We keep losing heat-treating jobs because we have no vacuum furnace to sell. I want a horizontal, front-loading one with a gas quench, for shops that harden, anneal and braze steel parts without scaling them. Plan on 12 a year and a build cost near $350,000.

A load is a flat-bottomed grid basket, 800 wide, 650 high and 1100 long, 1 tonne gross. The customer's loader sets it down 1020 mm above the floor, on two forks 250 wide at 360 centres. It has to reach 1150 °C, with a full load hot in under four hours, and pump below 1e-4 mbar. Then it quenches in nitrogen at 1.5 bar absolute or more. The vessel and door must stay under 60 °C outside. One person works the door by hand, with no more than 150 N per hand, and it must swing at least 100° so the loader gets in. Everything, door swing included, has to fit a bay 7 m by 6 m and 3.7 m high. Site cranes lift 5 tonnes. Sites give us 480 V three-phase 60 Hz at up to 350 A, 400 l/min of water at 3 bar, and air at 6 bar. Keep the high-vacuum port on the 20 inch ASA pattern (698.5 outside, 20 holes on 635), because that's what service stocks.

We're a general fabrication and machine shop: sheet metal, welding, plate rolling, lathes, mills, grinding, some assembly wiring. Around us are foundries, forges, moulders, metal spinners, gear cutters, extruders, graphite and ceramics houses, platers and the usual catalogue suppliers.

The designer's answer:

**From the basket outward**

The basket sets everything, so I start there. I make the work space 914 × 762 × 1219, which leaves the loader 57 mm at each side and about 60 at each end. The basket stands 365 below the vessel's axis, so the axis lies at 1385. The upper corner of the work space is then 457 across and 397 up. Measured square to a side of an octagonal heater, that is 457 × 0.924 + 397 × 0.383 = 574 mm, so the heaters get an inside radius of 577 to the flats.

A hot-wall retort would be simpler, but a metal retort of this size at 1150 °C would creep under one atmosphere. I choose a cold wall: the heat stays in a lined casing inside a water-jacketed vessel. Outward from the heaters come the lining at 680, 60 mm of ceramic fibre, a 5 mm stainless casing, a gas plenum at 790, and the vessel's bore at 905. Molybdenum radiation shields would outgas less, but a full set is expensive, so the price aim picks fibre. The customer pays for that with regular bake-outs.

Three graphite rails, 360 apart, carry the basket under molybdenum caps. The forks pass between posts with 310 mm clear. At worst the middle rail carries the whole tonne, 8.9 N/mm. With the basket pushed right back, it overhangs the last post by 179 mm. That gives 143 N·m on a 20 × 60 section, or 12 MPa; fine-grained graphite breaks at about 40.

**Heat without arcs**

A tonne of steel takes 1000 × 0.65 × 1130 = 735 MJ, or 51 kW over four hours. Walls and furniture take more, so I install 150 kW in three zones. Each zone is two graphite rings in series: 7.3 m of 95 × 10 section, 85 milliohms, 50 kW at 65 V. Low voltage keeps arcs away in thin gas. Heating draws 180 A, the blower 57 and the pumps' cabinet 43. That makes 280 A even if all run together.

The hot casing is fixed at the front and grows about 0.008 mm per mm. That is 9 mm at the last terminal, so the terminals pass through slots in it and the thermocouples through oversize holes.

**A vessel squeezed from outside**

The inner shell bears vacuum inside and up to 4 bar of water outside, so 5 bar in all. At 12 mm of P355 it buckles near 20 bar, a factor of 4. At 8 mm the figure is about 7.6 bar, too close. The inner heads are weaker: the usual 0.0625 E (t/R)² allows the door's, 12 mm on a crown of 1881, only 5.1 bar. That leaves nothing for thinning in spinning or for rust, so I still have to work out a thicker blank for them. The jacket is 6 mm, with 17 mm of water between. At 12 a year, shells are rolled and welded, heads are spun without press dies, and flanges are burnt from plate and turned. Painted carbon steel instead of stainless serves the price.

**A door that is its own lock**

I design the quench for 2 bar absolute, with relief at 1.2 bar gauge. On the seal's area that pushes with about 325 kN, 41 kN on each of eight hooks. A separate locking ring over 2 m across needs its own turned track. Turning the whole door through 9° on a central trunnion needs none, and it costs less. I allow 1000 N·m for seal and bush friction. A 22-tooth pinion on a sector of 516-tooth pitch brings that down to 43 N·m, or 94 N on each of two knobs at 226 mm. Nothing yet stops someone turning it with gas still in the vessel, and 0.01 bar is 2.7 kN on the door. The crank needs a bolt that stays in until the vessel is down to the room's pressure; how small a difference it must sense has to be worked out.

The door hangs on a welded box arm and a post in two bought flanged bearings. Its hub has 0.5 mm of end float each way and the door only 0.3 under the hooks, so pressure goes into the hooks and not the arm.

**Pumps beside, quench behind**

A booster with a piston pump won't dependably reach 1e-4 mbar. A turbopump would, but it is costly and dislikes furnace dust. I take an oil diffusion pump, under a poppet valve on the 20 inch side port. A copper cap above the jets, cooled through a bar from the water-cooled wall, holds back its oil. The piston pump is bought. The booster we build from iron castings: 2200 m³/h at 2380 rpm, with 0.18 mm at the rotor tips. Casing and headplates are dowelled, because those holes set that gap.

For the quench, a coil and blower in line behind the vessel are the obvious layout. The vessel ends 2.02 m behind its front face, the quench unit is 2.4 m long, and the door sweeps 2.23 m in front. That leaves 0.35 m of the 7 m bay for ducts 324 mm across, with their bends and flanges. So the unit lies across the rear. Gas returns through 36 graphite nozzles of 26 mm bore. At an estimated 1.4 m³/s that makes 73 m/s, less whatever leaks past them.

Motors, coil, transformers, actuators, instruments, seals and hoses are bought. Graphite is machined dry. Brackets and enclosures are laser-cut, folded where needed, and welded.

**Putting it together**

The inner vessel's main seams are welded and leak-tested before the jacket closes over them. Nozzles follow, and the faces are machined last. The hot zone is built outside and slides in on tracks; terminals and hearth follow. Then come the door, its arm, the main valve, and the diffusion pump from below. The pump skid, power stand, quench unit and gas tank arrive as units, which is how the 5 tonne crane copes. Piping, cabinet and wiring finish it.

**Against the brief**

The model below still lacks the crank's bolt, thicker inner heads, the hot duct's changes and a split hinge on the junction box; all four hold up its release.

- Basket, hearth height, forks: met; 914 × 762 × 1219, 1020 high, 310 clear.
- 1 tonne: met, 12 MPa of about 40 in the middle rail with the basket at the very back.
- 1150 °C, and hot in four hours: to be tested. I design for 1315 °C.
- Below 1e-4 mbar: to be tested. I aim for 1e-5.
- Quench at 1.5 bar: designed for 2 bar; a hook's stem sees about 100 MPa, which even S235 bears, but the stress in the notched door flange must be calculated before any pressure goes in. Pressure and cooling rate to be tested.
- Vessel and door under 60 °C: to be tested.
- Door effort: 94 N per hand calculated for the crank; the push to swing it is to be tested.
- Door swing: met; 111° before the buffer touches, 120° at the stop.
- Bay: met; 6.2 m long with the furnace door in mid-swing and 6.7 with the cabinet's doors thrown right back, 5.4 m wide, 3.29 m high with the terminal hood raised.
- 5 tonne lifts: the heaviest, vessel with hot zone, is estimated at 4 tonnes; to be weighed.
- 350 A: met, 280 A.
- Water: about 300 l/min through the drain orifices, plus the piston pump; to be tested.
- Air at 6 bar: the cylinder and valve actuators are chosen for it.
- 20 inch port: met; 698.5 outside, 20 holes on 635.
- $350,000: not costed. Fibre lining, painted steel, the turning door and the hand crank serve it.

Weak spots that remain:

- The gaps round the two end shields leak an estimated 11 kW at 1315 °C. How warm that makes the vessel's flange, which has water only behind it, is still to be calculated.
- The hot duct has no bellows and is cooled only at its seal. It will be too hot to touch during a quench and needs a screen. Its growth also strains the welds while gas presses from inside, so wall temperature and weld stress have to be worked out, and if the stress is too high for steel that hot, a bellows added at extra cost and the quench unit's feet anchored against its thrust.
- The heater cables carry 770 A on 500 mm², which relies on them hanging in free air. But three a side are tied at 41 mm pitch on the hood's rests, 3 mm from touching, so their temperature there needs a sum, and the ties more room if it comes out too high.
- The junction box's hinge is one rigid piece welded to box and cover, so the cover can't swing until it is split. It has to become two halves on a pin, like the cabinet's.
- The diffusion pump's quick-cool unions get hoses only for a service.
- Large laser-cut pieces need their edges dressed by hand before painting.

design.py (build123d, millimetres) builds the pieces and their assembly, and ends with product, the parts list, where each made piece names the folder of its shop programs. Its other words: bodies: what moves as one, the first standing still; joins: how the copies of a body hold; joints: a tree, each at 0 in the pose drawn; after: joints that move first; holds_by: the pair that keeps a setting, or hand, or load; stops: copies that meet at the end of a range; couples: gears, screws, belts and cables; order: each copy with the way it comes from, and how far; show: about six seconds of the product at work; comes_out: pulls right out; planet: wheels on a carrier; bends: pressed aside as the other moves; in_place: wound, tied or threaded where it sits; carries: the load of its use; yearly: how many are made in a year; spec: the ratings, loads, sizes and flows of such a product; turn: leaves its place by turning; drives: what moves each axis; tools: tool points with their payload; harnesses: wires and cables with their ends, holds and runs, cut to length; fills: oil, gas, sand, potting or vacuum in a vessel, not drawn; tolerances: datums, sizes and fits that matter, by piece. Part 1 of 10:

FILE: design.py
"""Horizontal vacuum heat-treating furnace with diffusion pump and external 2 bar gas quench.

x runs along the vessel from the face of its flange to the rear; the pumps stand on the -y side.
Angles round the vessel count from the pump side upward.
"""

import math

from build123d import *


AXIS_Z = 1385  # height of the vessel's axis
FIT = 0.05  # fit-up gap of a welded seam
EDGE_BREAK = 0.5  # chamfer on the turned flanges of door, valve lid and quench covers

# Vessel
BORE_R, SHELL_T, SHELL_L = 905, 12, 1650  # shell and inner heads bear vacuum and 4 bar of water, wall thickness
JACKET_R, JACKET_T, JACKET_SEAM = 940, 6, 215
JACKET_RISE = JACKET_R - BORE_R - SHELL_T
FLANGE_R, FLANGE_T = 1020, 50
HEAD_CROWN, HEAD_KNUCKLE, HEAD_SKIRT = 1855, 160, 20
HOOKS = [22.5 + 45 * k for k in range(8)]
HOOK_W, HOOK_L, HOOK_R, HOOK_HEEL = 100, 100, 952, 12
SADDLE_X, SADDLE_DEEP, SADDLE_T = (135, 1500), 76, 10
SADDLE_OUT, SADDLE_IN, SADDLE_ARCH, FOOT_T, PAD_T = 1030, 560, 295, 20, 8
PORT_X, PORT_Z, PORT_D, PORT_Y = 1175, 1897, 508, -1105  # pumping port and the plane of its joint
SENSOR_PORT_X, SENSOR_PORT_R = 290, 1098
DUCT_D, DUCT_T, GAS_IN_X, GAS_IN_Y, GAS_OUT_X, GAS_OUT_Y = 324, 5, 805, 1080, 2180, 180
RELIEF_X, RELIEF_Y, RELIEF_Z, RELIEF_FOOT = 1425, -470, 2345, 766

# ASA flanges by nominal inches: outside, bolt circle, holes, their size, thickness, pipe, pipe wall, O-ring bore
ASA = {
    2: (152, 120.7, 4, 18, 14, 60.3, 4, 70),
    4: (229, 190.5, 8, 18, 20, 114.3, 6, 150),
    5: (254, 215.9, 8, 18, 22, 140, 6, 150),
    6: (279, 241.3, 8, 22, 22, 168, 7, 185),
    8: (343, 298.5, 8, 22, 24, 219, 8, 240),
    12: (483, 431.8, 12, 22, 24, DUCT_D, DUCT_T, 360),
    20: (698.5, 635, 20, 26, 32, PORT_D, 8, 560),
}
CORD = 7  # O-rings of the flanges
DOWEL_D, DOWEL_L = 8, 45  # ISO 2338, in the crank and the booster
STUB_D, BOSS_L, STUB_THREAD, STUB_CORD, STUB_RECESS = 28, 57, 16, 2.5, (22.4, 1.9)  # ports M16 x 1.5, whose fittings come with their O-rings

# Door and hinge
DOOR_GAP, DOOR_T, DOOR_R, LUG_R, NOTCH_R, NOTCH_W, SEAL_R = 0.3, 32, 930, 985, 942, 120, 928
DOOR_CROWN, DOOR_KNUCKLE, DOOR_WATER = 1900, 150, 19
LOCK_TURN, DOOR_SWING = 9, 120
HINGE_X, HINGE_Y, HINGE_Z, HINGE_HALF, POST_D = -45, 1120, AXIS_Z, 585, 168
ARM_X, ARM_W, ARM_H, ARM_T, ARM_NOSE, ARM_KNEE = -487, 125, 300, 8, -125, 830
TRUNNION_D = 80
MODULE, SECTOR_TEETH, PINION_TEETH, CRANK_ANGLE, CRANK_ARM = 4, 516, 22, -33, 226

# Hot zone
ZONE_X0, ZONE_X1, LINER_R, LINER_T, BLANKET_T, SUPPORT_T, PLENUM_R = 55, 1380, 680, 2, 60, 5, 790
SHIELD_R, SHIELD_EAR_R = 715, 768
DOOR_SHIELD_GAP, REAR_SHIELD_GAP, EXIT_L = 8, 18, 70  # the gas leaves round the rear shield, inside a lined skirt that hides the cold wall
RING_PITCH, RING_W, RING_T, RING_APOTHEM = 220, 95, 10, 577
ZONE_VOLTS, ZONE_AMPS = 65, 770  # two rings in series are 7.3 m of graphite at 11 micro-ohm m: 85 milliohms, 50 kW
RING_X = [145 + RING_PITCH * k for k in range(6)]
BAY_X = [x + RING_PITCH / 2 for x in RING_X[:-1]]
HEARTH_X, HEARTH_L, HEARTH_Z, HEARTH_Y = 95, 1219, 1020, 360

# Pumping train
LINE_Y = -1515  # plane of main valve, diffusion pump and pipes
VALVE_D, VALVE_Z, LID_Z, LID_D, VALVE_STROKE = 540, 1547, 2275, 660, 560
PUMP_D, PUMP_FLOOR, PUMP_BOTTOM, PUMP_SHIELD_Z = 524, 425, 362, 676
FORE_X, FORE_OUT_Z, FORE_JOINT_Z, FORE_VALVE_Z, HOLD_Z, HOLD_VALVE_Y = 1790, 570, 965, 1692, 1380, -1665
ROUGH_VALVE_X, DROP_X, COUPLING_Z, WAFER_T = 1615, 2295, 1560, 46
BOOSTER_X, BOOSTER_Z, ROTOR_R, ROTOR_L, ROTOR_GAP, BOOSTER_PORT = 2730, 1295, 76, 380, 0.18, 190
SKID_X0, SKID_X1, SKID_Y0, SKID_Y1, SKID_H, FRAME_X1, FRAME_Z, LEG = 2440, 3950, -1868, -1332, 100, 2906, 1025, 76
PISTON_X, PISTON_Z, PISTON_TOP, BELT_Y = 3630, 410, 1015, -1150

# Quench unit, power supply, cabinet, gas tank
COOLER_X, COOLER_Z, COOLER_R, COOLER_T, COOLER_FLANGE_R, COOLER_FLANGE_T = 3150, 660, 460, 6, 520, 22
COOLER_Y, BLOWER_Y, RETURN_Z = (-150, 585, 1835), 1560, 885  # the three flanged joints; the outlet
POWER_X0, POWER_X1, POWER_HALF, POWER_Z0, POWER_Z1, STAND_X, STAND_Y = 1935, 2785, 1110, 2150, 2895, 2050, 720
FIRING_X, FIRING_Z = 2448, 2825  # where conduits enter the ends of the power supply
HOOD_X, HOOD_Z, HOOD_L, HOOD_W, HOOD_H, HOOD_LIFT = 148, 2480, 1380, 610, 152, 33
CABINET_X, CABINET_Y, CABINET_W, CABINET_D, CABINET_H = -2270, 2970, 1830, 440, 1750
TANK_X, TANK_Y, TANK_R, TANK_Z0, TANK_Z1 = 1800, 2830, 480, 390, 2050

STEEL, S355, P355, SHEET = "mild steel S235", "structural steel S355", "pressure vessel steel P355", "steel DC01"
SS304, C45, IRON, ALU, COPPER = "stainless steel 304", "steel C45", "cast iron", "aluminium 5052-H32", "copper"
GRAPHITE, MOLY, ALUMINA = "graphite", "molybdenum", "ceramic Al2O3"
BLUE, YELLOW, CREAM, BLACK, GREY = "#2f5aa3 paint", "#e6c317 paint", "#dcd6c2 paint", "black paint", "grey paint"
BRIGHT, DARK, RUBBER, CARBON, WHITE = "stainless steel", "blackened steel", "black rubber", "#6f6f74 graphite", "white ceramic"

X, Y, Z = Vector(1, 0, 0), Vector(0, 1, 0), Vector(0, 0, 1)
ADD, CUT, KEEP = Mode.ADD, Mode.SUBTRACT, Mode.INTERSECT
VESSEL = Pos(0, 0, AXIS_Z)
COARSE = {3: 0.5, 4: 0.7, 5: 0.8, 6: 1, 8: 1.25, 10: 1.5, 12: 1.75, 14: 2, 16: 2, 20: 2.5, 24: 3}  # metric pitches
HEXAGON = {5: (8, 3.5, 4.7), 6: (10, 4, 5.2), 8: (13, 5.3, 6.8), 10: (16, 6.4, 8.4), 12: (18, 7.5, 10.8), 16: (24, 10, 14.8), 20: (30, 12.5, 18), 24: (36, 15, 21.5)}  # flats, head, nut


# ---------------------------------------------------------------- places


def sin(degrees):
    return math.sin(math.radians(degrees))


def cos(degrees):
    return math.cos(math.radians(degrees))


def polar(r, degrees):
    return r * cos(degrees), r * sin(degrees)


def at(x, y, z, way=Z, across=None):
    """A place whose z points along way."""
    return Location(Plane((x, y, z), x_dir=across or (Y if abs(way.X) > 1e-6 else X), z_dir=way))


def around(angle, r, x):
    """A place round the x axis: its z points outward, its y toward larger angles."""
    return Pos(x, 0, 0) * Rot(90 - angle, 0, 0) * Pos(0, 0, r)


def axial(angle, r, x, way=1):
    """A place round the x axis whose z points along that axis and whose x points toward it."""
    return around(angle, r, x) * at(0, 0, 0, X * way, -Z)


def circle_of(circle, count, on=Pos(), start=0.5):
    """Places on a bolt circle; they straddle the centre lines."""
    return [on * Rot(0, 0, 360 * (k + start) / count) * Pos(circle / 2, 0, 0) for k in range(count)]


def grid_of(us, vs, on=Pos()):
    return [on * Pos(u, v, 0) for u in us for v in vs]


def within(frame, places):
    return [frame * place for place in places]


def behind(bolts, grip):
    """The nuts' places for these bolts."""
    return [place * Pos(0, 0, -grip) * Rot(180, 0, 0) for place in bolts]


def asa_bolts(size, joint, between=0):
    """Bolt heads on the +z side of a flanged joint."""
    return circle_of(ASA[size][1], ASA[size][2], joint * Pos(0, 0, ASA[size][4] + between / 2))


# ---------------------------------------------------------------- features, used inside BuildPart


def outline(points):
    """A sketch through (u, v) or (u, v, corner radius)."""
    with BuildSketch() as sketch:
        Polygon(*[p[:2] for p in points], align=None)
        for u, v, radius in (p for p in points if len(p) == 3 and p[2]):
            fillet(sketch.vertices().sort_by_distance((u, v, 0))[0], radius)
    return sketch.sketch


def rectangle(u0, u1, v0, v1, r=0):
    return [(u0, v0, r), (u1, v0, r), (u1, v1, r), (u0, v1, r)]


def mirrored(half):
    """An outline that is symmetric about u = 0."""
    return half + [(-p[0], *p[1:]) for p in reversed(half)]


def plate(shape, w0, w1, on=Plane.XY, mode=ADD):
    """Extrudes an outline or a sketch from w0 to w1 along the plane's normal."""
    plane = (Plane(on) if isinstance(on, Location) else on).offset(w0)
    extrude(plane * (outline(shape) if isinstance(shape, list) else shape), w1 - w0, dir=plane.z_dir, mode=mode)


def block(x0, x1, y0, y1, z0, z1, r=0, on=Plane.XY, mode=ADD):
    plate(rectangle(x0, x1, y0, y1, r), z0, z1, on, mode)


def turned(profile, on=Pos(), mode=ADD, arc=360):
    """Revolves an (r, z) outline or sketch about the place's z."""
    revolve(on * Plane.XZ.location * (outline(profile) if isinstance(profile, list) else profile), Axis.Z.located(on), arc, mode=mode)


def broken(profile, edge):
    """An anticlockwise (r, z) outline with a chamfer on each outer corner."""
    points, out = [Vector(*p) for p in profile], []
    for a, b, c in zip(points[-1:] + points, points, points[1:] + points[:1]):
        corner = edge and b.X > 0 and (b - a).cross(c - b).Z > 0 and min((b - a).length, (c - b).length) > 1.5 * edge
        out += [b + (other - b).normalized() * edge for other in (a, c)] if corner else [b]
    return [(p.X, p.Y) for p in out]


def stepped(start, *steps, bore=0, on=Pos(), mode=ADD, edge=0):
    """A shaft from z = start, in steps of (diameter, up to z), with chamfers of edge."""
    heights = [start] + [z for _, z in steps]
    turned(broken([(bore / 2, start), *[(d / 2, h) for (d, z), z0 in zip(steps, heights) for h in (z0, z)], (bore / 2, heights[-1])], edge), on, mode)


def rod(d, z0, z1, places=Pos(), mode=ADD):
    with Locations(*[place * Pos(0, 0, (z0 + z1) / 2) for place in (places if isinstance(places, list) else [places])]):
        Cylinder(d / 2, abs(z1 - z0), mode=mode)


def drill(d, z0, z1, places=Pos()):
    rod(d, z0, z1, places, CUT)


def dovetail(r, cord, on=Pos()):
    """A groove in the face z = 0, metal above, that holds its O-ring when the joint is open."""
    turned(dovetail_section(r, cord), on, CUT)


def dovetail_section(r, cord):
    half = [(0.45 * cord, -1), (0.45 * cord, 0), (0.85 * cord, 0.6 * cord), (0.77 * cord, 0.75 * cord)]
    return [(r + side * u, z) for side in (1, -1) for u, z in half[::side]]


def tube(d, wall, z0, z1, on=Pos(), mode=ADD):
    turned(rectangle(d / 2 - wall, d / 2, z0, z1), on, mode)


def hexagon(flats, z0, z1, on=Plane.XY, mode=ADD):
    plate([polar(flats / 2 / cos(30), 60 * k) for k in range(6)], z0, z1, on, mode)


def groove(bore, on=Pos(), cord=CORD):
    """An O-ring's groove in the face z = 0: the ring lies on its inner wall, and a quarter of the cord is squeezed."""
    tube(bore + 2.8 * cord, 1.4 * cord, -0.75 * cord, 0.75 * cord, on, CUT)


def trim(point, away):
    """Cuts off all that lies beyond the plane through point."""
    split(bisect_by=Plane(point, z_dir=away), keep=Keep.BOTTOM)


def box_tube(w, h, wall, z0, z1, on=Plane.XY):
    block(-w / 2, w / 2, -h / 2, h / 2, z0, z1, 2 * wall, on)
    block(wall - w / 2, w / 2 - wall, wall - h / 2, h / 2 - wall, z0, z1, wall, on, CUT)


def angle_bar(w, h, wall):
    return [(0, 0), (w, 0), (w, wall), (wall, wall), (wall, h), (0, h)]


def channel_bar(w, h, wall):
    return [(0, 0), (w, 0), (w, wall), (wall, wall), (wall, h - wall), (w, h - wall), (w, h), (0, h)]


def fold(points, t, r=None):
    """The section of a bent sheet: the metal lies left of the line through points, with inside radius r."""
    r, line, near, far = r or 1.5 * t, [Vector(*p) for p in points], [], []
    ways = [(b - a).normalized() for a, b in zip(line, line[1:])]
    for p, u, v in zip(line, ways[:1] + ways, ways + ways[-1:]):
        q, left = p + Z.cross(u + v) * (t / (1 + u.dot(v))), u.cross(v).Z
        near.append((p.X, p.Y, 0 if abs(left) < 1e-6 else r + t * (left > 0)))
        far.append((q.X, q.Y, 0 if abs(left) < 1e-6 else r + t * (left < 0)))
    return near + far[::-1]


def swept(path, d, wall=0):
    with BuildSketch(Plane(path @ 0, z_dir=path % 0)) as section:
        Circle(d / 2)
        if wall:
            Circle(d / 2 - wall, mode=CUT)
    sweep(section.sketch, path)


def bent(points, radius, d, wall=0):
    """Rod or tube along a line with round bends."""
    with BuildLine() as path:
        FilletPolyline(*points, radius=radius)
    swept(path.wire(), d, wall)


def coil(body_d, d, wall, pitch, turns):
    """Tube wound round a body, from +x upward."""
    path = Wire([Edge.make_helix(pitch, pitch * turns, (body_d + d) / 2)])
    start = Plane(path @ 0, x_dir=X, z_dir=path % 0)
    sections = [outline([polar(r, 360 * k / n) for k in range(n)]) for r, n in ((d / 2, 16), (d / 2 - wall + 0.2, 8))]  # round sections in chords
    skins = [Solid.sweep((start * section).face(), path, is_frenet=True).faces() for section in sections]
    ends = [Face(outer.outer_wire(), [inner.outer_wire()]) for outer, inner in zip(*[skin.filter_by(GeomType.PLANE).sort_by(Axis.Z) for skin in skins])]
    add(Solid(Shell(ends + [face for skin in skins for face in skin.filter_by(GeomType.PLANE, reverse=True)])))


def dished(r, t, crown, knuckle, skirt, jacketed=False):
    """A torispherical head that stands on z = 0, by its outside sizes."""
    lean = math.degrees(math.acos((r - knuckle) / (crown - knuckle)))
    bend, centre = Vector(r - knuckle, skirt), Pos(0, 0, skirt - (crown - knuckle) * sin(lean))
    with Locations(centre * at(0, 0, 0, X, -Z)):
        Sphere(crown)
        Sphere(crown - t, mode=CUT)
    turned([(0, crown / 2), polar(crown / 2, lean), polar(2 * crown, lean), (0, 2 * crown)], centre, KEEP)
    chords = lambda radius: [bend + Vector(*polar(radius, lean * k / 10)) for k in range(11)]  # an enclosed knuckle
    with BuildSketch() as section:
        with BuildLine():
            outside = Polyline(*chords(knuckle)) if jacketed else CenterArc(bend, knuckle, 0, lean)
            Polyline((r, skirt), (r, 0), (r - t, 0), *chords(knuckle - t), outside @ 1)
        make_face()
    turned(section.sketch)


def gear(teeth, module=MODULE, backlash=0.3):
    """An involute spur gear's sketch, 20 degrees, with a tooth on +x."""
    pitch = module * teeth / 2
    base, root, tip = pitch * cos(20), pitch - 1.25 * module, pitch + module
    roll = lambda r: math.degrees(math.tan(math.acos(min(base / r, 1))) - math.acos(min(base / r, 1)))
    half = lambda r: 90 / teeth - math.degrees(backlash / 2 / pitch) + roll(pitch) - roll(r)
    flank = max(base, root + 0.5 * module)
    radii, foot = [flank + (tip - flank) * f for f in (0, 0.15, 0.4, 0.7, 1)], half(flank) + math.degrees(0.35 * module / root)
    with BuildSketch() as sketch:
        with BuildLine():
            for middle in (360 * k / teeth for k in range(teeth)):
                for side in (-1, 1):
                    Spline(*[polar(r, middle + side * half(r)) for r in radii])
                    RadiusArc(polar(root, middle + side * foot), polar(radii[0], middle + side * half(radii[0])), -side * 0.5 * module)
                CenterArc((0, 0), tip, middle - half(tip), 2 * half(tip))
                CenterArc((0, 0), root, middle + foot, 360 / teeth - 2 * foot)
        make_face()
    return sketch.sketch


# ---------------------------------------------------------------- families of pieces


def hex_bolt(d, length):
    with BuildPart() as piece:
        hexagon(HEXAGON[d][0], 0, HEXAGON[d][1])
        rod(d, -length, 0)
    return piece.part


def hex_nut(d):
    with BuildPart() as piece:
        hexagon(HEXAGON[d][0], 0, HEXAGON[d][2])
        drill(d, 0, d)
    return piece.part


def cap_screw(d, length):
    with BuildPart() as piece:
        stepped(-length, (d, 0), (1.5 * d + (d < 12), d))
        hexagon(0.8 * d, d / 2, d, mode=CUT)
    return piece.part


def button_screw(d, length):
    with BuildPart() as piece:
        turned([(0, -length), (d / 2, -length), (d / 2, 0), (0.9 * d, 0), (0.9 * d, 0.55 * d, 0.45 * d), (0, 0.55 * d)])
        hexagon(0.6 * d, 0.2 * d, d, mode=CUT)
    return piece.part


def round_ring(bore, cord, on=Pos()):
    with Locations(on):
        Torus((bore + cord) / 2, cord / 2)


def o_ring(bore, cord):
    with BuildPart() as piece:
        with BuildSketch(Plane.XZ), Locations(((bore + cord) / 2, 0)):
            RegularPolygon(cord / 2, 12, major_radius=False, rotation=15)  # the round cord
        revolve()
    return piece.part


def asa_flange(size, sealed=False, bore=None, tapped=False, reversed_bolts=()):
    """A slip-on flange with its face on z = 0. reversed_bolts: the holes whose screws go in from the other side."""
    outside, circle, count, hole, thick, pipe, _, seal = ASA[size]
    with BuildPart() as piece:
        stepped(0, (outside, thick), bore=bore or pipe + 2 * FIT)
        for k, place in enumerate(circle_of(circle, count)):
            drill(hole - 2 * (tapped != (k in reversed_bolts)), 0, thick, place)
        if sealed:
            groove(seal)
    return piece.part


def pipe(d, wall, length, start=-Z, end=Z):
    """A pipe along z whose cut ends face start and end."""
    with BuildPart() as piece:
        tube(d, wall, -d, length + d)
        trim((0, 0, 0), start)
        trim((0, 0, length), end)
    return piece.part


ALONG, ACROSS, FLIP = at(0, 0, 0, X), at(0, 0, 0, Y), Rot(180, 0, 0)
IN_GROOVE = Pos(0, 0, 0.375 * CORD)


# ---------------------------------------------------------------- vessel

PORT_AXIS = at(PORT_X, 0, PORT_Z - AXIS_Z, -Y)
RELIEF_AXIS, GAS_IN_AXIS = Pos(RELIEF_X, RELIEF_Y, 0), around(180, 0, GAS_IN_X)
TERMINALS, CLAMP_HOLES = [around(90, 0, x) for x in RING_X], circle_of(110, 2, start=0.75)
GAUGE_STUBS = [Pos(400, -662, 0), Pos(520, -700, 0)]
PROBES, PROBE_STUB_R = [around(27, 0, RING_X[3] - 80), around(35, 0, RING_X[3] + 80)], 1000  # they pass on both sides of the fourth ring
PROBE_TIP_R = 565  # inside the heaters, and just outside the work space
BLEED_AXIS = at(300, 0, 690, -Y)
JACKET_STUB_D, JACKET_STUBS = 33.7, [around(a, 0, 330) for a in (125, 250)]  # outlet and inlet
JACKET_VENT = around(85, 0, 1560)  # on the crown
SWITCH_HOLES, SWITCH_SEAT = grid_of((10, 32), (70,)), 8
SWITCH_SCREWS = within(around(HOOKS[-1], FLANGE_R + SWITCH_SEAT, 0), SWITCH_HOLES)
PORT_JOINT = at(PORT_X, PORT_Y, PORT_Z, -Y)
REVERSED_PORT_BOLTS = (4, 5, 14, 15)  # the valve's lid and seat stand before these, so they go in from the vessel's side
SENSOR_JOINT = VESSEL * around(0, SENSOR_PORT_R, SENSOR_PORT_X)
GAS_OUT_JOINT = at(GAS_OUT_X, GAS_OUT_Y, AXIS_Z, X)
RELIEF_JOINT = Pos(RELIEF_X, RELIEF_Y, RELIEF_Z)


def shell_ports():
    """The openings that pass through both walls."""
    for d, places in ((PORT_D, PORT_AXIS), (ASA[5][5], around(0, 0, SENSOR_PORT_X)), (DUCT_D, GAS_IN_AXIS), (ASA[4][5], RELIEF_AXIS), (80, TERMINALS)):
        drill(d + 2 * FIT, 0, FLANGE_R, places)
    drill(STUB_D, 0, FLANGE_R, GAUGE_STUBS + PROBES + [BLEED_AXIS])


def bevel_to_jacket(y, z):
    """Bevels the foot of an upright plate whose origin lies at y and z from the vessel's axis, with its own z outward."""
    rise = math.sqrt((JACKET_R + FIT) ** 2 - (y + 5) ** 2)
    trim((0, rise - z, 5), (0, -rise, -y - 5))


def nozzle(d, wall, end, axis, inside=BORE_R):
    """A pipe whose inner end follows the vessel's bore."""
    with BuildPart() as piece:
        tube(d, wall, 0, end)
        drill(2 * inside, -SHELL_L, 2 * SHELL_L, axis.inverse() * ALONG * Rot(0, 0, -90))
    return piece.part


def make_inner_shell():
    with BuildPart() as piece:
        tube(2 * (BORE_R + SHELL_T), SHELL_T, 5, SHELL_L, ALONG * Rot(0, 0, -15))
        shell_ports()
    return piece.part


def make_vessel_flange():
    with BuildPart() as piece:
        stepped(0, (2 * FLANGE_R, FLANGE_T), bore=2 * (BORE_R + SHELL_T + FIT), on=ALONG, edge=EDGE_BREAK)
        for notch in HOOK_NOTCHES:
            plate(notch, 0, FLANGE_T, Plane.YZ, CUT)
        drill(6, -26, 0, SWITCH_SCREWS)
    return piece.part


def make_rear_inner_head():
    with BuildPart() as piece:
        dished(BORE_R + SHELL_T, SHELL_T, HEAD_CROWN - JACKET_RISE, HEAD_KNUCKLE - JACKET_RISE, HEAD_SKIRT, jacketed=True)
        drill(DUCT_D + 2 * FIT, 0, 400, Pos(GAS_OUT_Y, 0, 0))
    return piece.part


def make_jacket():
    with BuildPart() as piece:
        tube(2 * JACKET_R, JACKET_T, FLANGE_T, SHELL_L, ALONG * Rot(0, 0, JACKET_SEAM))
        shell_ports()
        drill(JACKET_STUB_D + 2 * FIT, 0, FLANGE_R, JACKET_STUBS)
        drill(STUB_D + 2 * FIT, 0, FLANGE_R, JACKET_VENT)
    return piece.part


def make_rear_outer_head():
    with BuildPart() as piece:
        dished(JACKET_R, JACKET_T, HEAD_CROWN, HEAD_KNUCKLE, HEAD_SKIRT)
        drill(DUCT_D + 2 * FIT, 0, 400, Pos(GAS_OUT_Y, 0, 0))
    return piece.part


def make_pumping_nozzle():
    return nozzle(PORT_D, 8, -PORT_Y - 8, PORT_AXIS)


def make_sensor_nozzle():
    return pipe(*ASA[5][5:7], SENSOR_PORT_R - BORE_R)


def make_gas_inlet_nozzle():
    """It reaches in to the plenum, which slides past its end."""
    return nozzle(DUCT_D, DUCT_T, GAS_IN_Y, GAS_IN_AXIS, PLENUM_R + 7)


def make_gas_outlet_nozzle():
    return pipe(DUCT_D, DUCT_T, 230)


def make_terminal_nozzle():
    with BuildPart() as piece:
        stepped(-85, (80, -18), (130, 0), bore=60, edge=1)
        groove(66, cord=4)
        drill(8, -18, 0, CLAMP_HOLES)
    return piece.part


TERMINAL_NOZZLE_AT = within(VESSEL, [place * Pos(0, 0, 985) for place in TERMINALS])


def threaded_stub(length):
    with BuildPart() as piece:
        stepped(-length, (STUB_D, 0), bore=10, edge=0.5)
        drill(STUB_THREAD, -22, 0)
        drill(STUB_RECESS[0], -STUB_RECESS[1], 0)
    return piece.part


def stub_ring():
    """The captive FKM O-ring 16 x 2.5 of a fitting, as it lies squeezed in the port's recess."""
    turned(rectangle(STUB_THREAD / 2 - 1, STUB_THREAD / 2 + 1.1 * STUB_CORD, -STUB_RECESS[1], 0, 0.6))


def stub_fitting():
    """The shank of an instrument, its O-ring, and the hexagon that squeezes this."""
    rod(STUB_THREAD, -18, 0)
    hexagon(24, 0, 9)
    stub_ring()


def make_threaded_boss():
    return threaded_stub(BOSS_L)


def make_instrument_stub():
    return threaded_stub(150)


INSTRUMENT_STUB_AT = within(VESSEL, [GAUGE_STUBS[0] * Pos(0, 0, 745), GAUGE_STUBS[1] * Pos(0, 0, 705), *[place * Pos(0, 0, PROBE_STUB_R) for place in PROBES], BLEED_AXIS * Pos(0, 0, 715)])


def make_jacket_vent():
    """A float lets the air out of the crown; beside it stands the jacket's relief valve."""
    with BuildPart() as piece:
        stub_fitting()
        stepped(0, (22, 45), (46, 100), (12, 114))
        stepped(0, (20, 35), (34, 75), (28, 90), on=at(0, 0, 27, X))
        rod(20, 0, 32, at(48, 0, 27, -Y))
    return piece.part


JACKET_BOSS = VESSEL * JACKET_VENT * Pos(0, 0, JACKET_R - JACKET_T + BOSS_L)


def make_jacket_stub():
    return pipe(JACKET_STUB_D, 4, 70)


JACKET_STUB_AT = within(VESSEL, [place * Pos(0, 0, JACKET_R - JACKET_T) for place in JACKET_STUBS])


def make_jacket_baffle():
    """Two bars lead the water rearward under the vessel, up through the head, and forward over the top; a share rises behind the flange."""
    with BuildPart() as piece:
        block(-16, 0, -6, 6, 0, BAFFLE_L)
    return piece.part


BAFFLE_L = SHELL_L - FLANGE_T - 60
JACKET_BAFFLE_AT = [VESSEL * axial(a, BORE_R + SHELL_T, SHELL_L - BAFFLE_L) for a in (-12, 192)]

HOOK_LIP, HOOK_STEM, HOOK_RAMP = -(2 * DOOR_GAP + DOOR_T), LUG_R + 3 - FLANGE_R, 3
HOOK_NOTCHES = [[tuple((around(a, FLANGE_R, 0) * Pos(0, u, v)).position)[1:] for u, v, _ in rectangle(-HOOK_W / 2 - FIT, HOOK_W / 2 + FIT, HOOK_STEM, 10)] for a in HOOKS]


def make_door_hook():
    """A door lug slides under its lip, whose ramp draws the door onto its seal.

    Its stem is let through the flange's rim. Fillets of 10 on both faces of the flange carry 41 kN at 60 MPa, and none lies under the lip.
    """
    with BuildPart() as piece:
        reach = HOOK_R - FLANGE_R
        plate([(0, 0), (0, reach), (12 - HOOK_L, reach), (-HOOK_L, reach + 12), (-HOOK_L, -14), (14 - HOOK_L, 0)], -HOOK_W / 2, HOOK_W / 2, Plane.XZ)
        block(0, FLANGE_T + HOOK_HEEL, -HOOK_W / 2, HOOK_W / 2, HOOK_STEM, 0)
        plate([(HOOK_LIP - HOOK_RAMP, -HOOK_W / 2), (0, -HOOK_W / 2), (0, HOOK_W / 2), (HOOK_LIP, HOOK_W / 2), (HOOK_LIP, 0)], reach, HOOK_STEM, mode=CUT)
    return piece.part


DOOR_HOOK_AT = [VESSEL * around(a, FLANGE_R, 0) for a in HOOKS]

SECTOR_R = MODULE * SECTOR_TEETH / 2
CRANK_R, CRANK_TURN = SECTOR_R + MODULE * PINION_TEETH / 2, LOCK_TURN * SECTOR_TEETH / PINION_TEETH


def make_lock_sector():
    with BuildPart() as piece:
        step, rim = 360 / SECTOR_TEETH, Pos(SECTOR_R, 0, 0) * Rot(0, 0, 180)
        flank = lambda rise, side: side * (step / 4 - math.degrees((rise * sin(20) / cos(20) + 0.15) / SECTOR_R))
        teeth = [polar(SECTOR_R + rise, step * (k + 0.5) + flank(rise, side)) for k in range(-3, 16) for rise, side in ((-5, -1), (4, -1), (4, 1), (-5, 1))]
        plate([polar(FLANGE_R - 10, -3 * step), *teeth, polar(FLANGE_R - 10, 16 * step)], 0, 30, rim)
        drill(2 * (FLANGE_R + FIT), 0, 30, rim)
    return piece.part


def make_saddle_pad():
    with BuildPart() as piece:
        turned(rectangle(JACKET_R + FIT, JACKET_R + FIT + PAD_T, -55, 55), ALONG * Rot(0, 0, 196), arc=148)
    return piece.part


SADDLE_PAD_AT = [VESSEL * Pos(x + SADDLE_DEEP / 2, 0, 0) for x in SADDLE_X]

SADDLE_SEAT_R = JACKET_R + PAD_T + 2 * FIT
SADDLE_EDGE = [(SADDLE_OUT, FOOT_T), (SADDLE_OUT, 400), (911, 1090)]


def make_saddle_plate():
    with BuildPart() as piece:
        plate(mirrored([(SADDLE_IN, SADDLE_ARCH), (SADDLE_IN, FOOT_T), *SADDLE_EDGE]), 0, SADDLE_T)
        drill(2 * SADDLE_SEAT_R, 0, SADDLE_T, Pos(0, AXIS_Z, 0))
    return piece.part


SADDLE_PLATE_AT = [at(x + dx, 0, 0, X) for x in SADDLE_X for dx in (0, SADDLE_DEEP - SADDLE_T)]

SADDLE_SIDES = [Pos(x + SADDLE_DEEP / 2, 0, 0) * Rot(0, 0, turn) for x in SADDLE_X for turn in (0, 180)]


def make_saddle_edge():
    with BuildPart() as piece:
        plate(fold([(y - SADDLE_OUT, z) for y, z in SADDLE_EDGE], 8, 16), SADDLE_T - SADDLE_DEEP / 2, SADDLE_DEEP / 2 - SADDLE_T, Plane.YZ)
    return piece.part


SADDLE_EDGE_AT = [side * Pos(0, SADDLE_OUT, 0) for side in SADDLE_SIDES]


def make_saddle_web():
    with BuildPart() as piece:
        block(SADDLE_T - SADDLE_DEEP / 2, SADDLE_DEEP / 2 - SADDLE_T, 0, 8, 0, SADDLE_ARCH - FOOT_T)
    return piece.part


SADDLE_WEB_AT = [side * Pos(0, SADDLE_IN, FOOT_T) for side in SADDLE_SIDES]


def make_saddle_foot():
    with BuildPart() as piece:
        block(-72, 72, -260, 260, 0, FOOT_T, 4)
    return piece.part


SADDLE_FOOT_AT = [side * Pos(0, (SADDLE_IN + SADDLE_OUT) / 2, 0) for side in SADDLE_SIDES]


def make_tie_rail():
    with BuildPart() as piece:
        plate(angle_bar(100, 100, 10), 0, STAND_X - 85)
    return piece.part


TIE_RAIL_AT = [at(35, SADDLE_IN, SADDLE_ARCH, X, -Y), at(STAND_X - 50, -SADDLE_IN, SADDLE_ARCH, -X, Y)]

LUG_Y, LUG_Z = 366, 866


def make_lifting_lug():
    with BuildPart() as piece:
        plate([(-63, -10), (63, -10), (63, 205, 62), (-63, 205, 62)], 0, 20)
        bevel_to_jacket(LUG_Y, LUG_Z)
        drill(54, 0, 20, Pos(0, 142, 0))
    return piece.part


LIFTING_LUG_AT = [VESSEL * at(x, side * LUG_Y, LUG_Z, Y * side, X * -side) for x in (235, 1585) for side in (-1, 1)]

HINGE = Pos(HINGE_X, HINGE_Y, HINGE_Z)
HINGE_ENDS = [HINGE * Pos(0, 0, -HINGE_HALF), HINGE * FLIP * Pos(0, 0, -HINGE_HALF)]
ARM_HEADING = math.degrees(math.atan2(ARM_KNEE - HINGE_Y, ARM_X - HINGE_X))  # from the post to the arm's knee

# Flanged bearing unit UCF212
FLANGE_BEARING_UNIT_A = 175  # side of the flange
FLANGE_BEARING_UNIT_W = 136  # hub diameter at the flange
FLANGE_BEARING_UNIT_E = 143  # bolt spacing
FLANGE_BEARING_UNIT_HOLE = 19  # bolt hole
FLANGE_BEARING_UNIT_G = 20  # flange thickness
FLANGE_BEARING_UNIT_HUB = 48  # height of the housing
FLANGE_BEARING_UNIT_I = 29  # height of the bearing's middle
FLANGE_BEARING_UNIT_BORE = 60  # shaft diameter
FLANGE_BEARING_UNIT_SEAT = 110  # ball seat of the insert
FLANGE_BEARING_UNIT_B = 65.1  # inner ring's length
FLANGE_BEARING_UNIT_SHORT = 25.4  # inner ring from the middle to its short end
FLANGE_BEARING_UNIT_BO = 27  # insert's outer ring width
FLANGE_BEARING_UNIT_RIM = 75.6  # inner ring's outside
FLANGE_BEARING_UNIT_GRUB = 10  # two grub screws, 120 degrees apart
FLANGE_BEARING_UNIT_KEY = 5  # hexagon key for them
FLANGE_BEARING_UNIT_END = 10  # grub screws from the long end


def make_flange_bearing_unit_housing():
    with BuildPart() as housing:
        with BuildSketch():
            RectangleRounded(FLANGE_BEARING_UNIT_A, FLANGE_BEARING_UNIT_A, (FLANGE_BEARING_UNIT_A - FLANGE_BEARING_UNIT_E) / 2)
        extrude(amount=FLANGE_BEARING_UNIT_G)
        fillet(housing.edges().group_by(Axis.Z)[-1], 1.5)
        with Locations((0, 0, FLANGE_BEARING_UNIT_G)):
            Cone(FLANGE_BEARING_UNIT_W / 2 - 0.5, 0.46 * FLANGE_BEARING_UNIT_W, FLANGE_BEARING_UNIT_HUB - FLANGE_BEARING_UNIT_G, align=(Align.CENTER, Align.CENTER, Align.MIN))
        with Locations(Pos(0, 0, (FLANGE_BEARING_UNIT_G + FLANGE_BEARING_UNIT_HUB) / 2 + 1) * Rot(0, 0, -90) * Rot(0, 90, 0)):  # the grease nipple
            Cylinder(3.5, FLANGE_BEARING_UNIT_W / 2 + 4, align=(Align.CENTER, Align.CENTER, Align.MIN))
            Cylinder(2.2, FLANGE_BEARING_UNIT_W / 2 + 8, align=(Align.CENTER, Align.CENTER, Align.MIN))
        drill(FLANGE_BEARING_UNIT_RIM + 0.1, 0, FLANGE_BEARING_UNIT_HUB)
        for z0, z1 in ((0, FLANGE_BEARING_UNIT_I - FLANGE_BEARING_UNIT_BO / 2), (FLANGE_BEARING_UNIT_I + FLANGE_BEARING_UNIT_BO / 2, FLANGE_BEARING_UNIT_HUB)):
            drill(FLANGE_BEARING_UNIT_SEAT - 4, z0, z1)  # down to the faces of the insert's outer ring
        Cylinder(0.42 * FLANGE_BEARING_UNIT_A, 0.7 * FLANGE_BEARING_UNIT_G, mode=Mode.SUBTRACT)  # the back is hollow
        with GridLocations(FLANGE_BEARING_UNIT_E, FLANGE_BEARING_UNIT_E, 2, 2):
            Cylinder(FLANGE_BEARING_UNIT_HOLE / 2, 3 * FLANGE_BEARING_UNIT_G, mode=Mode.SUBTRACT)
    return housing.part


def make_flange_bearing_unit_inner_ring():
    with BuildPart() as ring:
        Cylinder(FLANGE_BEARING_UNIT_RIM / 2, FLANGE_BEARING_UNIT_B, align=(Align.CENTER, Align.CENTER, Align.MIN))
        chamfer(ring.edges().filter_by(GeomType.CIRCLE), 0.6)
        Cylinder(FLANGE_BEARING_UNIT_BORE / 2, 3 * FLANGE_BEARING_UNIT_B, mode=Mode.SUBTRACT)
        for turn in (-100, 20):
            side = Pos(0, 0, FLANGE_BEARING_UNIT_B - FLANGE_BEARING_UNIT_END) * Rot(0, 0, turn) * Pos(FLANGE_BEARING_UNIT_RIM / 2, 0, 0) * Rot(0, 90, 0)
            with Locations(side):
                Cylinder(FLANGE_BEARING_UNIT_GRUB / 2, 1.6, mode=Mode.SUBTRACT)  # a grub screw, just under the surface
            with BuildSketch(Plane(side)):
                RegularPolygon(FLANGE_BEARING_UNIT_KEY / math.sqrt(3), 6)
            extrude(amount=-3, mode=Mode.SUBTRACT)
    return Pos(0, 0, FLANGE_BEARING_UNIT_I - FLANGE_BEARING_UNIT_SHORT) * ring.part


BEARING_HOLES = grid_of(*[(-FLANGE_BEARING_UNIT_E / 2, FLANGE_BEARING_UNIT_E / 2)] * 2)


def hinge_bracket(rise):
    """A shelf that fits round the flange, this far above the axis; its tail is bevelled to the jacket."""
    near, middle = min(abs(rise), abs(rise + 25)), rise + 12.5
    rim, wall = math.sqrt((FLANGE_R + FIT) ** 2 - near ** 2), math.sqrt(JACKET_R ** 2 - middle ** 2)
    with BuildPart() as piece:
        plate([(-115, 145, 8), (-115, -110), (-40, rim - HINGE_Y), (FLANGE_T - HINGE_X, rim - HINGE_Y), (FLANGE_T - HINGE_X, wall - HINGE_Y - 9), (160, wall - HINGE_Y - 9), (160, -100), (115, 145, 8)], 0, 25)
        trim((0, wall - HINGE_Y, 12.5), (0, -wall, -middle))
        drill(16, 0, 25, BEARING_HOLES)
    return piece.part


def make_lower_hinge_bracket():
    return hinge_bracket(HINGE_Z - AXIS_Z - HINGE_HALF - 25)


def make_upper_hinge_bracket():
    return hinge_bracket(HINGE_Z - AXIS_Z + HINGE_HALF)


def make_hinge_gusset():
    with BuildPart() as piece:
        plate([(-420, 0), (-150, 0), (-150, 20), (-235, 250), (-420, 250)], -10, 10)
        drill(2 * (JACKET_R + FIT), -10, 10, Pos(-HINGE_Y, HINGE_HALF, 0))
    return piece.part


HINGE_GUSSET_AT = [at(90, HINGE_Y, HINGE_Z - HINGE_HALF, X), at(90, HINGE_Y, HINGE_Z + HINGE_HALF, -X)]

PLENUM_X0, TRACK_H = 100, (BORE_R - PLENUM_R) / 2
TRACKS = [VESSEL * axial(a, BORE_R - TRACK_H - 2 * FIT, PLENUM_X0) for a in (-50, -130)]


def make_zone_track():
    """Two lie in the vessel; two more, under the plenum, slide on them."""
    with BuildPart() as piece:
        block(-TRACK_H, 0, -12.5, 12.5, 0, ZONE_X1 - PLENUM_X0)
        drill(10, 0, 20, Pos(-25, 0, 0))
    return piece.part


RUNNERS = [track * Rot(0, 0, 180) for track in TRACKS]

JACKS = VESSEL * at(112, -855, 12, -X, -Y)
JACK_SCREWS = grid_of((0,), (-108, 108))


def make_jack_bracket():
    with BuildPart() as piece:
        block(-30, 60, -122, 122, -6, 0)
        rod(2 * (BORE_R - FIT), -6, 0, Pos(-855, -12, 0), KEEP)
        drill(5, -6, 0, JACK_SCREWS)
        drill(24, -6, 0)
    return piece.part


def make_port_flange():
    return asa_flange(20, sealed=True, tapped=True, reversed_bolts=[ASA[20][2] - 1 - k for k in REVERSED_PORT_BOLTS])


def make_relief_nozzle():
    """Its foot is mitred to the slope of the shell."""
    return pipe(*ASA[4][5:7], RELIEF_Z - AXIS_Z - 5 - RELIEF_FOOT, start=Vector(0, sin(31), -cos(31)))


def make_tapped_flange():
    return asa_flange(4, sealed=True, tapped=True)


def make_sensor_flange():
    return asa_flange(5, sealed=True, tapped=True)


RETURN_JOINT = at(2300, BLOWER_Y, RETURN_Z, -X)
DUCT_JOINTS = [GAS_OUT_JOINT, RETURN_JOINT]


def make_duct_seal_flange():
    return asa_flange(12, sealed=True, tapped=True)


DUCT_SEAL_FLANGE_AT = [joint * FLIP for joint in DUCT_JOINTS]

HOOD_POST_Y, HOOD_NOSE, HOOD_ROOF = HOOD_W / 2 - 12.5, 25, HOOD_H / 2 - 2
HOOD_PIN_X, HOOD_PIN_Z = 72, -10  # from the pivot to the pin that holds the hood up


def make_hood_post():
    """It carries a pivot; the raised hood's front edge meets one of its horns."""
    with BuildPart() as piece:
        horn = [(HOOD_NOSE * cos(HOOD_LIFT) + v * sin(HOOD_LIFT), v * cos(HOOD_LIFT) - HOOD_NOSE * sin(HOOD_LIFT)) for v in (HOOD_ROOF + 6, HOOD_ROOF - 20)]
        plate(mirrored([(40, -220), (25, -70), (95, -22), (95, 5), (68, 30), *horn]), 0, 8)
        bevel_to_jacket(HOOD_POST_Y, HOOD_Z - AXIS_Z)
        drill(12, 0, 8)
        drill(10.3, 0, 8, grid_of((-HOOD_PIN_X, HOOD_PIN_X), (HOOD_PIN_Z,)))
    return piece.part


HOOD_POST_AT = [at(HOOD_X, side * HOOD_POST_Y, HOOD_Z, Y * side, X * -side) for side in (-1, 1)]


TIE_Z, TIE_PITCH, HEATER_CABLE_D = 2388, 41, 38


def make_hood_rest():
    with BuildPart() as piece:
        block(-25, 25, -220, HOOD_ROOF, 0, 8)
        drill(10, 0, 8, grid_of((0,), [TIE_Z - HOOD_Z - TIE_PITCH * (k - 0.5) for k in range(4)]))  # for the heater cables' ties
        bevel_to_jacket(HOOD_POST_Y, HOOD_Z - AXIS_Z)
    return piece.part


HOOD_REST_AT = within(Pos(HOOD_L - 80, 0, 0), HOOD_POST_AT)


# ---------------------------------------------------------------- hot zone

SUPPORT_R = LINER_R + LINER_T + BLANKET_T  # inside of the support cylinder
PIN_STEP = 360 / 32
LINER_HOLE = 8  # room round each retainer pin, under its washer
CAP_ANGLES = [PIN_STEP * k for k in range(16, 33)]

FRONT_PIN_X = ZONE_X0 + 30
CAP_PINS = [around(a, 0, FRONT_PIN_X) for a in CAP_ANGLES]
BAY_PIN_ANGLES = [PIN_STEP * k for k in (2, 4, 5, 7, 9, 11, 12, 14, 18, 20, 23, 25, 28, 30)]
WALL_PINS = [around(PIN_STEP * k, 0, FRONT_PIN_X) for k in range(1, 16)] + [around(a, 0, BAY_X[0]) for a in BAY_PIN_ANGLES]
WALL_PINS += [around(PIN_STEP * step, 0, x) for x, steps in zip(BAY_X[1:], [(4, 10, 15, 19, 31), (1, 6, 13, 17, 29)] * 2) for step in steps]  # between the nozzles, whose collars hold the wall too
WALL_PINS += [around(PIN_STEP * step, 0, ZONE_X1 - 30) for step in range(2, 32, 4)]  # along the rear edge
JET_ANGLES = [PIN_STEP * k + half for half in (0, 180) for k in (1, 3, 6, 10, 13, 15)]
JETS = [around(a, 0, BAY_X[0]) for a in JET_ANGLES]
JETS += [around(a, 0, x) for k, x in enumerate(BAY_X[1:]) for a in JET_ANGLES[k % 2 :: 2]]  # staggered behind the rings
JET_BORE = 26  # 36 jets of 73 m/s at 1.4 m3/s
SIDE_POSTS = [Pos(x, y, 0) * Rot(0, 0, 180 * (y < 0)) for y in (-HEARTH_Y, HEARTH_Y) for x in BAY_X]
MIDDLE_POSTS = [Pos(x, 0, 0) for x in BAY_X]
CONNECTOR_R, TONGUE_T, LINK_R, LINK_EYE = 647, 17, 631, 142
CONNECTORS = [around(a, CONNECTOR_R, x) for x in RING_X for a in (0, 180, 270)]
STANDOFFS = CONNECTORS + [around(67.5, LINK_R, x) * Pos(0, LINK_EYE, 0) for x in RING_X]
SEGMENT_HALF, SEGMENT_EYE, SHORT_END, SHORT_EYE = 217, 185, 110, 85  # from the middle of a ring's side
RING_R = RING_APOTHEM / cos(22.5)


def wall_openings(pin, jet, standoff, post):
    """What passes through the hot zone's wall and moves with it."""
    drill(pin, 600, 760, CAP_PINS + WALL_PINS)
    drill(jet, 600, 760, JETS)
    drill(standoff, 0, 115, STANDOFFS)
    drill(post, -800, -500, MIDDLE_POSTS + SIDE_POSTS)


GROWTH = 0.008  # the hot casing grows rearward from its track plates, 450 K over the vessel's wall


def growth(place):
    return math.ceil(GROWTH * (place.position.X - PLENUM_X0))


SOCKET_D, SLEEVE_D, TERMINAL_SLOT, PROBE_HOLE = 68, 72, 73, 22


def growth_openings():
    """Terminals and thermocouples stand on the cold vessel, so the casing has room to move past them."""
    with BuildSketch() as slots:
        for place in TERMINALS:
            with Locations((place.position.X - growth(place) / 2, 0)):
                SlotCenterToCenter(growth(place), TERMINAL_SLOT)
    plate(slots.sketch, 600, 800, mode=CUT)
    drill(PROBE_HOLE, 600, 800, [Pos(-growth(place) / 2, 0, 0) * place for place in PROBES])


def thread(d, pitch, z0, z1, on=Pos(), male=False):
    return {"male": male, "d": d, "pitch": pitch, "from": (on * Pos(0, 0, z0)).position, "to": (on * Pos(0, 0, z1)).position}


def make_support_cylinder():
    with BuildPart() as piece:
        tube(2 * (SUPPORT_R + SUPPORT_T), SUPPORT_T, ZONE_X0, ZONE_X1 + EXIT_L, ALONG * Rot(0, 0, -50))
        wall_openings(5, 36, 8, SOCKET_D + FIT)
        growth_openings()
    return piece.part


def make_plenum_ring():
    with BuildPart() as piece:
        stepped(0, (2 * (PLENUM_R - 3 - 3 * FIT), 5), bore=2 * (SUPPORT_R + SUPPORT_T + FIT))
    return piece.part


PLENUM_RING_AT = [VESSEL * at(x, 0, 0, X) for x in (PLENUM_X0, ZONE_X1 - 5)]


def make_plenum_shell():
    with BuildPart() as piece:
        tube(2 * (PLENUM_R - 2 * FIT), 3, PLENUM_X0 - 20, ZONE_X1, ALONG * Rot(0, 0, 30))
        drill(SOCKET_D + FIT, -800, -500, MIDDLE_POSTS + SIDE_POSTS)
        growth_openings()
        drill(DUCT_D - 2 * DUCT_T, 600, 800, GAS_IN_AXIS)
    return piece.part


def make_inlet_seal():
    """A soft cuff, clipped to the gas inlet, bears on the plenum and gives as this slides in or grows."""
    return nozzle(DUCT_D + 40, 20, PLENUM_R + 70, GAS_IN_AXIS, PLENUM_R - FIT)


LAYER_T, LAYER_SEAMS = (10, 25, 25), (-50, 130, -140)  # three layers with staggered seams, from the outside


def blanket_layer(k, end=ZONE_X1):
    """The soft fibre closes round terminals and thermocouples, and so shuts the slots behind it."""
    with BuildPart() as piece:
        tube(2 * (SUPPORT_R - sum(LAYER_T[:k])), LAYER_T[k], ZONE_X0, end, ALONG * Rot(0, 0, LAYER_SEAMS[k]))
        wall_openings(6, 37, 25, 51)
        drill(SLEEVE_D + 0.5, 600, 760, TERMINALS)
        drill(8.5, 600, 760, PROBES)
    return piece.part


def make_wall_blanket():
    return blanket_layer(0, ZONE_X1 + EXIT_L)


def make_middle_blanket():
    return blanket_layer(1)


def make_inner_blanket():
    return blanket_layer(2)


def make_wall_liner():
    with BuildPart() as piece:
        tube(2 * (LINER_R + LINER_T), LINER_T, ZONE_X0, ZONE_X1, ALONG * Rot(0, 0, -50))
        wall_openings(LINER_HOLE, 37, 25, 53)
        growth_openings()
    return piece.part


def make_edge_cap():
    """It shields the blanket's lower edge from the loader."""
    with BuildPart() as piece:
        r, face = LINER_R - 0.3, ZONE_X0 - FRONT_PIN_X
        turned([(r - 3, face - 3), (SUPPORT_R, face - 3), (SUPPORT_R, face), (r, face), (r, 20), (r - 3, 20)], at(0, 0, -LINER_R, X) * Rot(0, 0, 84.45), arc=11.1)
        drill(6, -10, 10)
    return piece.part


EDGE_CAP_AT = [VESSEL * around(a, LINER_R, FRONT_PIN_X) for a in CAP_ANGLES]


RETAINER = "molybdenum retainer pin M5 x 74 with washer"


WALL_PIN_AT = [VESSEL * place * Pos(0, 0, LINER_R - lift) * FLIP for places, lift in ((CAP_PINS, 3.5), (WALL_PINS, 0.2)) for place in places]


def make_gas_nozzle():
    with BuildPart() as piece:
        stepped(-24, (36, -5), (56, 0), (36, 74), bore=JET_BORE, edge=1.5)
    return piece.part


GAS_NOZZLE_AT = [VESSEL * jet * Pos(0, 0, LINER_R - 0.6) for jet in JETS]


def make_standoff_sleeve():
    with BuildPart() as piece:
        stepped(1 - TONGUE_T, (16, 0), (24, 94.8), bore=8.6)
    return piece.part


STANDOFF_SLEEVE_AT = within(VESSEL, STANDOFFS)


def corner_plate(sides):
    """The graphite plate behind a corner of a heater ring, with a leg for the segment on each of sides."""
    under = RING_APOTHEM + RING_T
    with BuildPart() as piece:
        block(-RING_W / 2, RING_W / 2, -90 if len(sides) == 2 else -38, 90, -60, 0)
        for side in sides:
            leg = Pos(0, 0, -CONNECTOR_R) * Rot(-22.5 * side, 0, 0)
            trim((leg * Pos(0, 0, under + 16)).position, Plane(leg).z_dir)
            trim((leg * Pos(0, side * (28 - SEGMENT_EYE), 0)).position, Plane(leg).y_dir * side)
            drill(12, under - 5, under + 20, leg * Pos(0, -side * SEGMENT_EYE, 0))
        flat = TONGUE_T if len(sides) == 2 else 20
        reach = lambda z: (under - (CONNECTOR_R + z) * cos(22.5)) / sin(22.5)
        edge = [(reach(-70), -70), (reach(-flat), -flat, 8.5)]
        plate(mirrored(edge) if len(sides) == 2 else edge + [(-60, -flat), (-60, -70)], -RING_W, RING_W, Plane.YZ, CUT)
        drill(16.5 if len(sides) == 2 else 24, -30, 0)
    return piece.part


def leg_threads(sides):
    return [thread(12, 1.75, 0, 16, Pos(0, 0, -CONNECTOR_R) * Rot(-22.5 * side, 0, 0) * Pos(0, -side * SEGMENT_EYE, RING_APOTHEM + RING_T)) for side in sides]


def make_heater_connector():
    return corner_plate((-1, 1))


HEATER_CONNECTOR_AT = within(VESSEL, CONNECTORS)


def make_terminal_plate():
    return corner_plate((1,))


TERMINAL_PLATE_AT = [VESSEL * around(90, CONNECTOR_R, x) for x in RING_X]


def make_heater_link():
    """It puts the two rings of a zone in series."""
    with BuildPart() as piece:
        seat, half = RING_APOTHEM + RING_T - LINK_R, (RING_PITCH + RING_W) / 2
        plate([(58, seat), (118, seat), (118, -TONGUE_T), (162, -TONGUE_T), (162, 0), (58, 0)], -half, half, Plane.YZ)
        drill(12, seat, seat + 24, grid_of((-RING_PITCH / 2, RING_PITCH / 2), (SHORT_EYE,)))
        drill(16.5, -TONGUE_T, 0, grid_of((-RING_PITCH / 2, RING_PITCH / 2), (LINK_EYE,)))
    return piece.part


HEATER_LINK_AT = [VESSEL * around(67.5, LINK_R, x) for x in BAY_X[::2]]


def make_standoff_pin():
    with BuildPart() as piece:
        stepped(-5, (14, 0), (8, 142))
        block(-11, 11, -11, 11, 0, 16, 2)
    return piece.part


STANDOFF_PIN_AT = [VESSEL * place * Pos(0, 0, -TONGUE_T - 16) for place in STANDOFFS]


def segment_eyes(eye):
    """The screw holes in a segment's two legs."""
    return [side * Pos(0, y, 0) for side, y in zip(SEGMENT_SIDES, (-SEGMENT_EYE, eye))]


SEGMENT_SIDES = [Pos(0, 0, -RING_R) * Rot(turn, 0, 0) * Pos(0, 0, RING_APOTHEM) for turn in (22.5, -22.5)]


def heater_segment(end, eye):
    """Two sides of a ring in one piece, about their corner."""
    near, far = ([tuple((side * Pos(0, y, z)).position)[1:] for z in (0, RING_T)] for side, y in zip(SEGMENT_SIDES, (-SEGMENT_HALF, end)))
    with BuildPart() as piece:
        plate([near[0], (0, 0, 12), *far, (0, RING_T / cos(22.5)), near[1]], -RING_W / 2, RING_W / 2, Plane.YZ)
        drill(13, -1, RING_T + 1, segment_eyes(eye))
    return piece.part


def make_heater_segment():
    return heater_segment(SEGMENT_HALF, SEGMENT_EYE)


HEATER_SEGMENT_AT = [VESSEL * around(a, RING_R, x) for x in RING_X for a in (135, 225, 315)]


def make_short_heater_segment():
    return heater_segment(SHORT_END, SHORT_EYE)


SHORT_HEATER_SEGMENT_AT = [VESSEL * around(45, RING_R, x) for x in RING_X]


def make_heater_screw():
    with BuildPart() as piece:
        stepped(-26, (12, 0), (34, 7), (20, 13))
    return piece.part


HEATER_SCREW_AT = [place * hole * FLIP for places, eye in ((HEATER_SEGMENT_AT, SEGMENT_EYE), (SHORT_HEATER_SEGMENT_AT, SHORT_EYE)) for place in places for hole in segment_eyes(eye)]

# The rear shield and the door's shield are alike; their z points into the hot zone.
SHIELDS = [at(ZONE_X1 + REAR_SHIELD_GAP, 0, AXIS_Z, -X, -Y), at(ZONE_X0 - DOOR_SHIELD_GAP, 0, AXIS_Z, X)]
SHIELD_BACK = -LINER_T - BLANKET_T
SHIELD_EARS = [Rot(0, 0, a) * Pos(SHIELD_EAR_R, 0, 0) for a in (0, 72, 108, 180, 252, 288)]
SEAM_Y = 325  # the liner's three sheets meet beside two columns of pins
PIN_COLUMNS, PIN_ROWS, PIN_SHORT_ROW, PIN_RIM_R = (-300, -178, 0, 178, 300), (345, 170, 0, -245, -405), -88, 625
SHIELD_PINS = grid_of(PIN_COLUMNS, PIN_ROWS) + grid_of(PIN_COLUMNS[::4], (PIN_SHORT_ROW,)) + grid_of((-455, 455), (0, PIN_SHORT_ROW))
SHIELD_PINS += [Pos(u, side * math.sqrt(PIN_RIM_R ** 2 - u ** 2), 0) for u in PIN_COLUMNS for side in (-1, 1)]  # each column and row ends on the rim
SHIELD_PINS += [Pos(side * math.sqrt(PIN_RIM_R ** 2 - v ** 2), v, 0) for v in (*PIN_ROWS, PIN_SHORT_ROW) for side in (-1, 1)]


def make_shield_spacer():
    with BuildPart() as piece:
        stepped(-SUPPORT_T, (10.8, 0), (25, REAR_SHIELD_GAP - SHIELD_BACK))  # its spigot is welded into an ear of the rear shield
    return piece.part
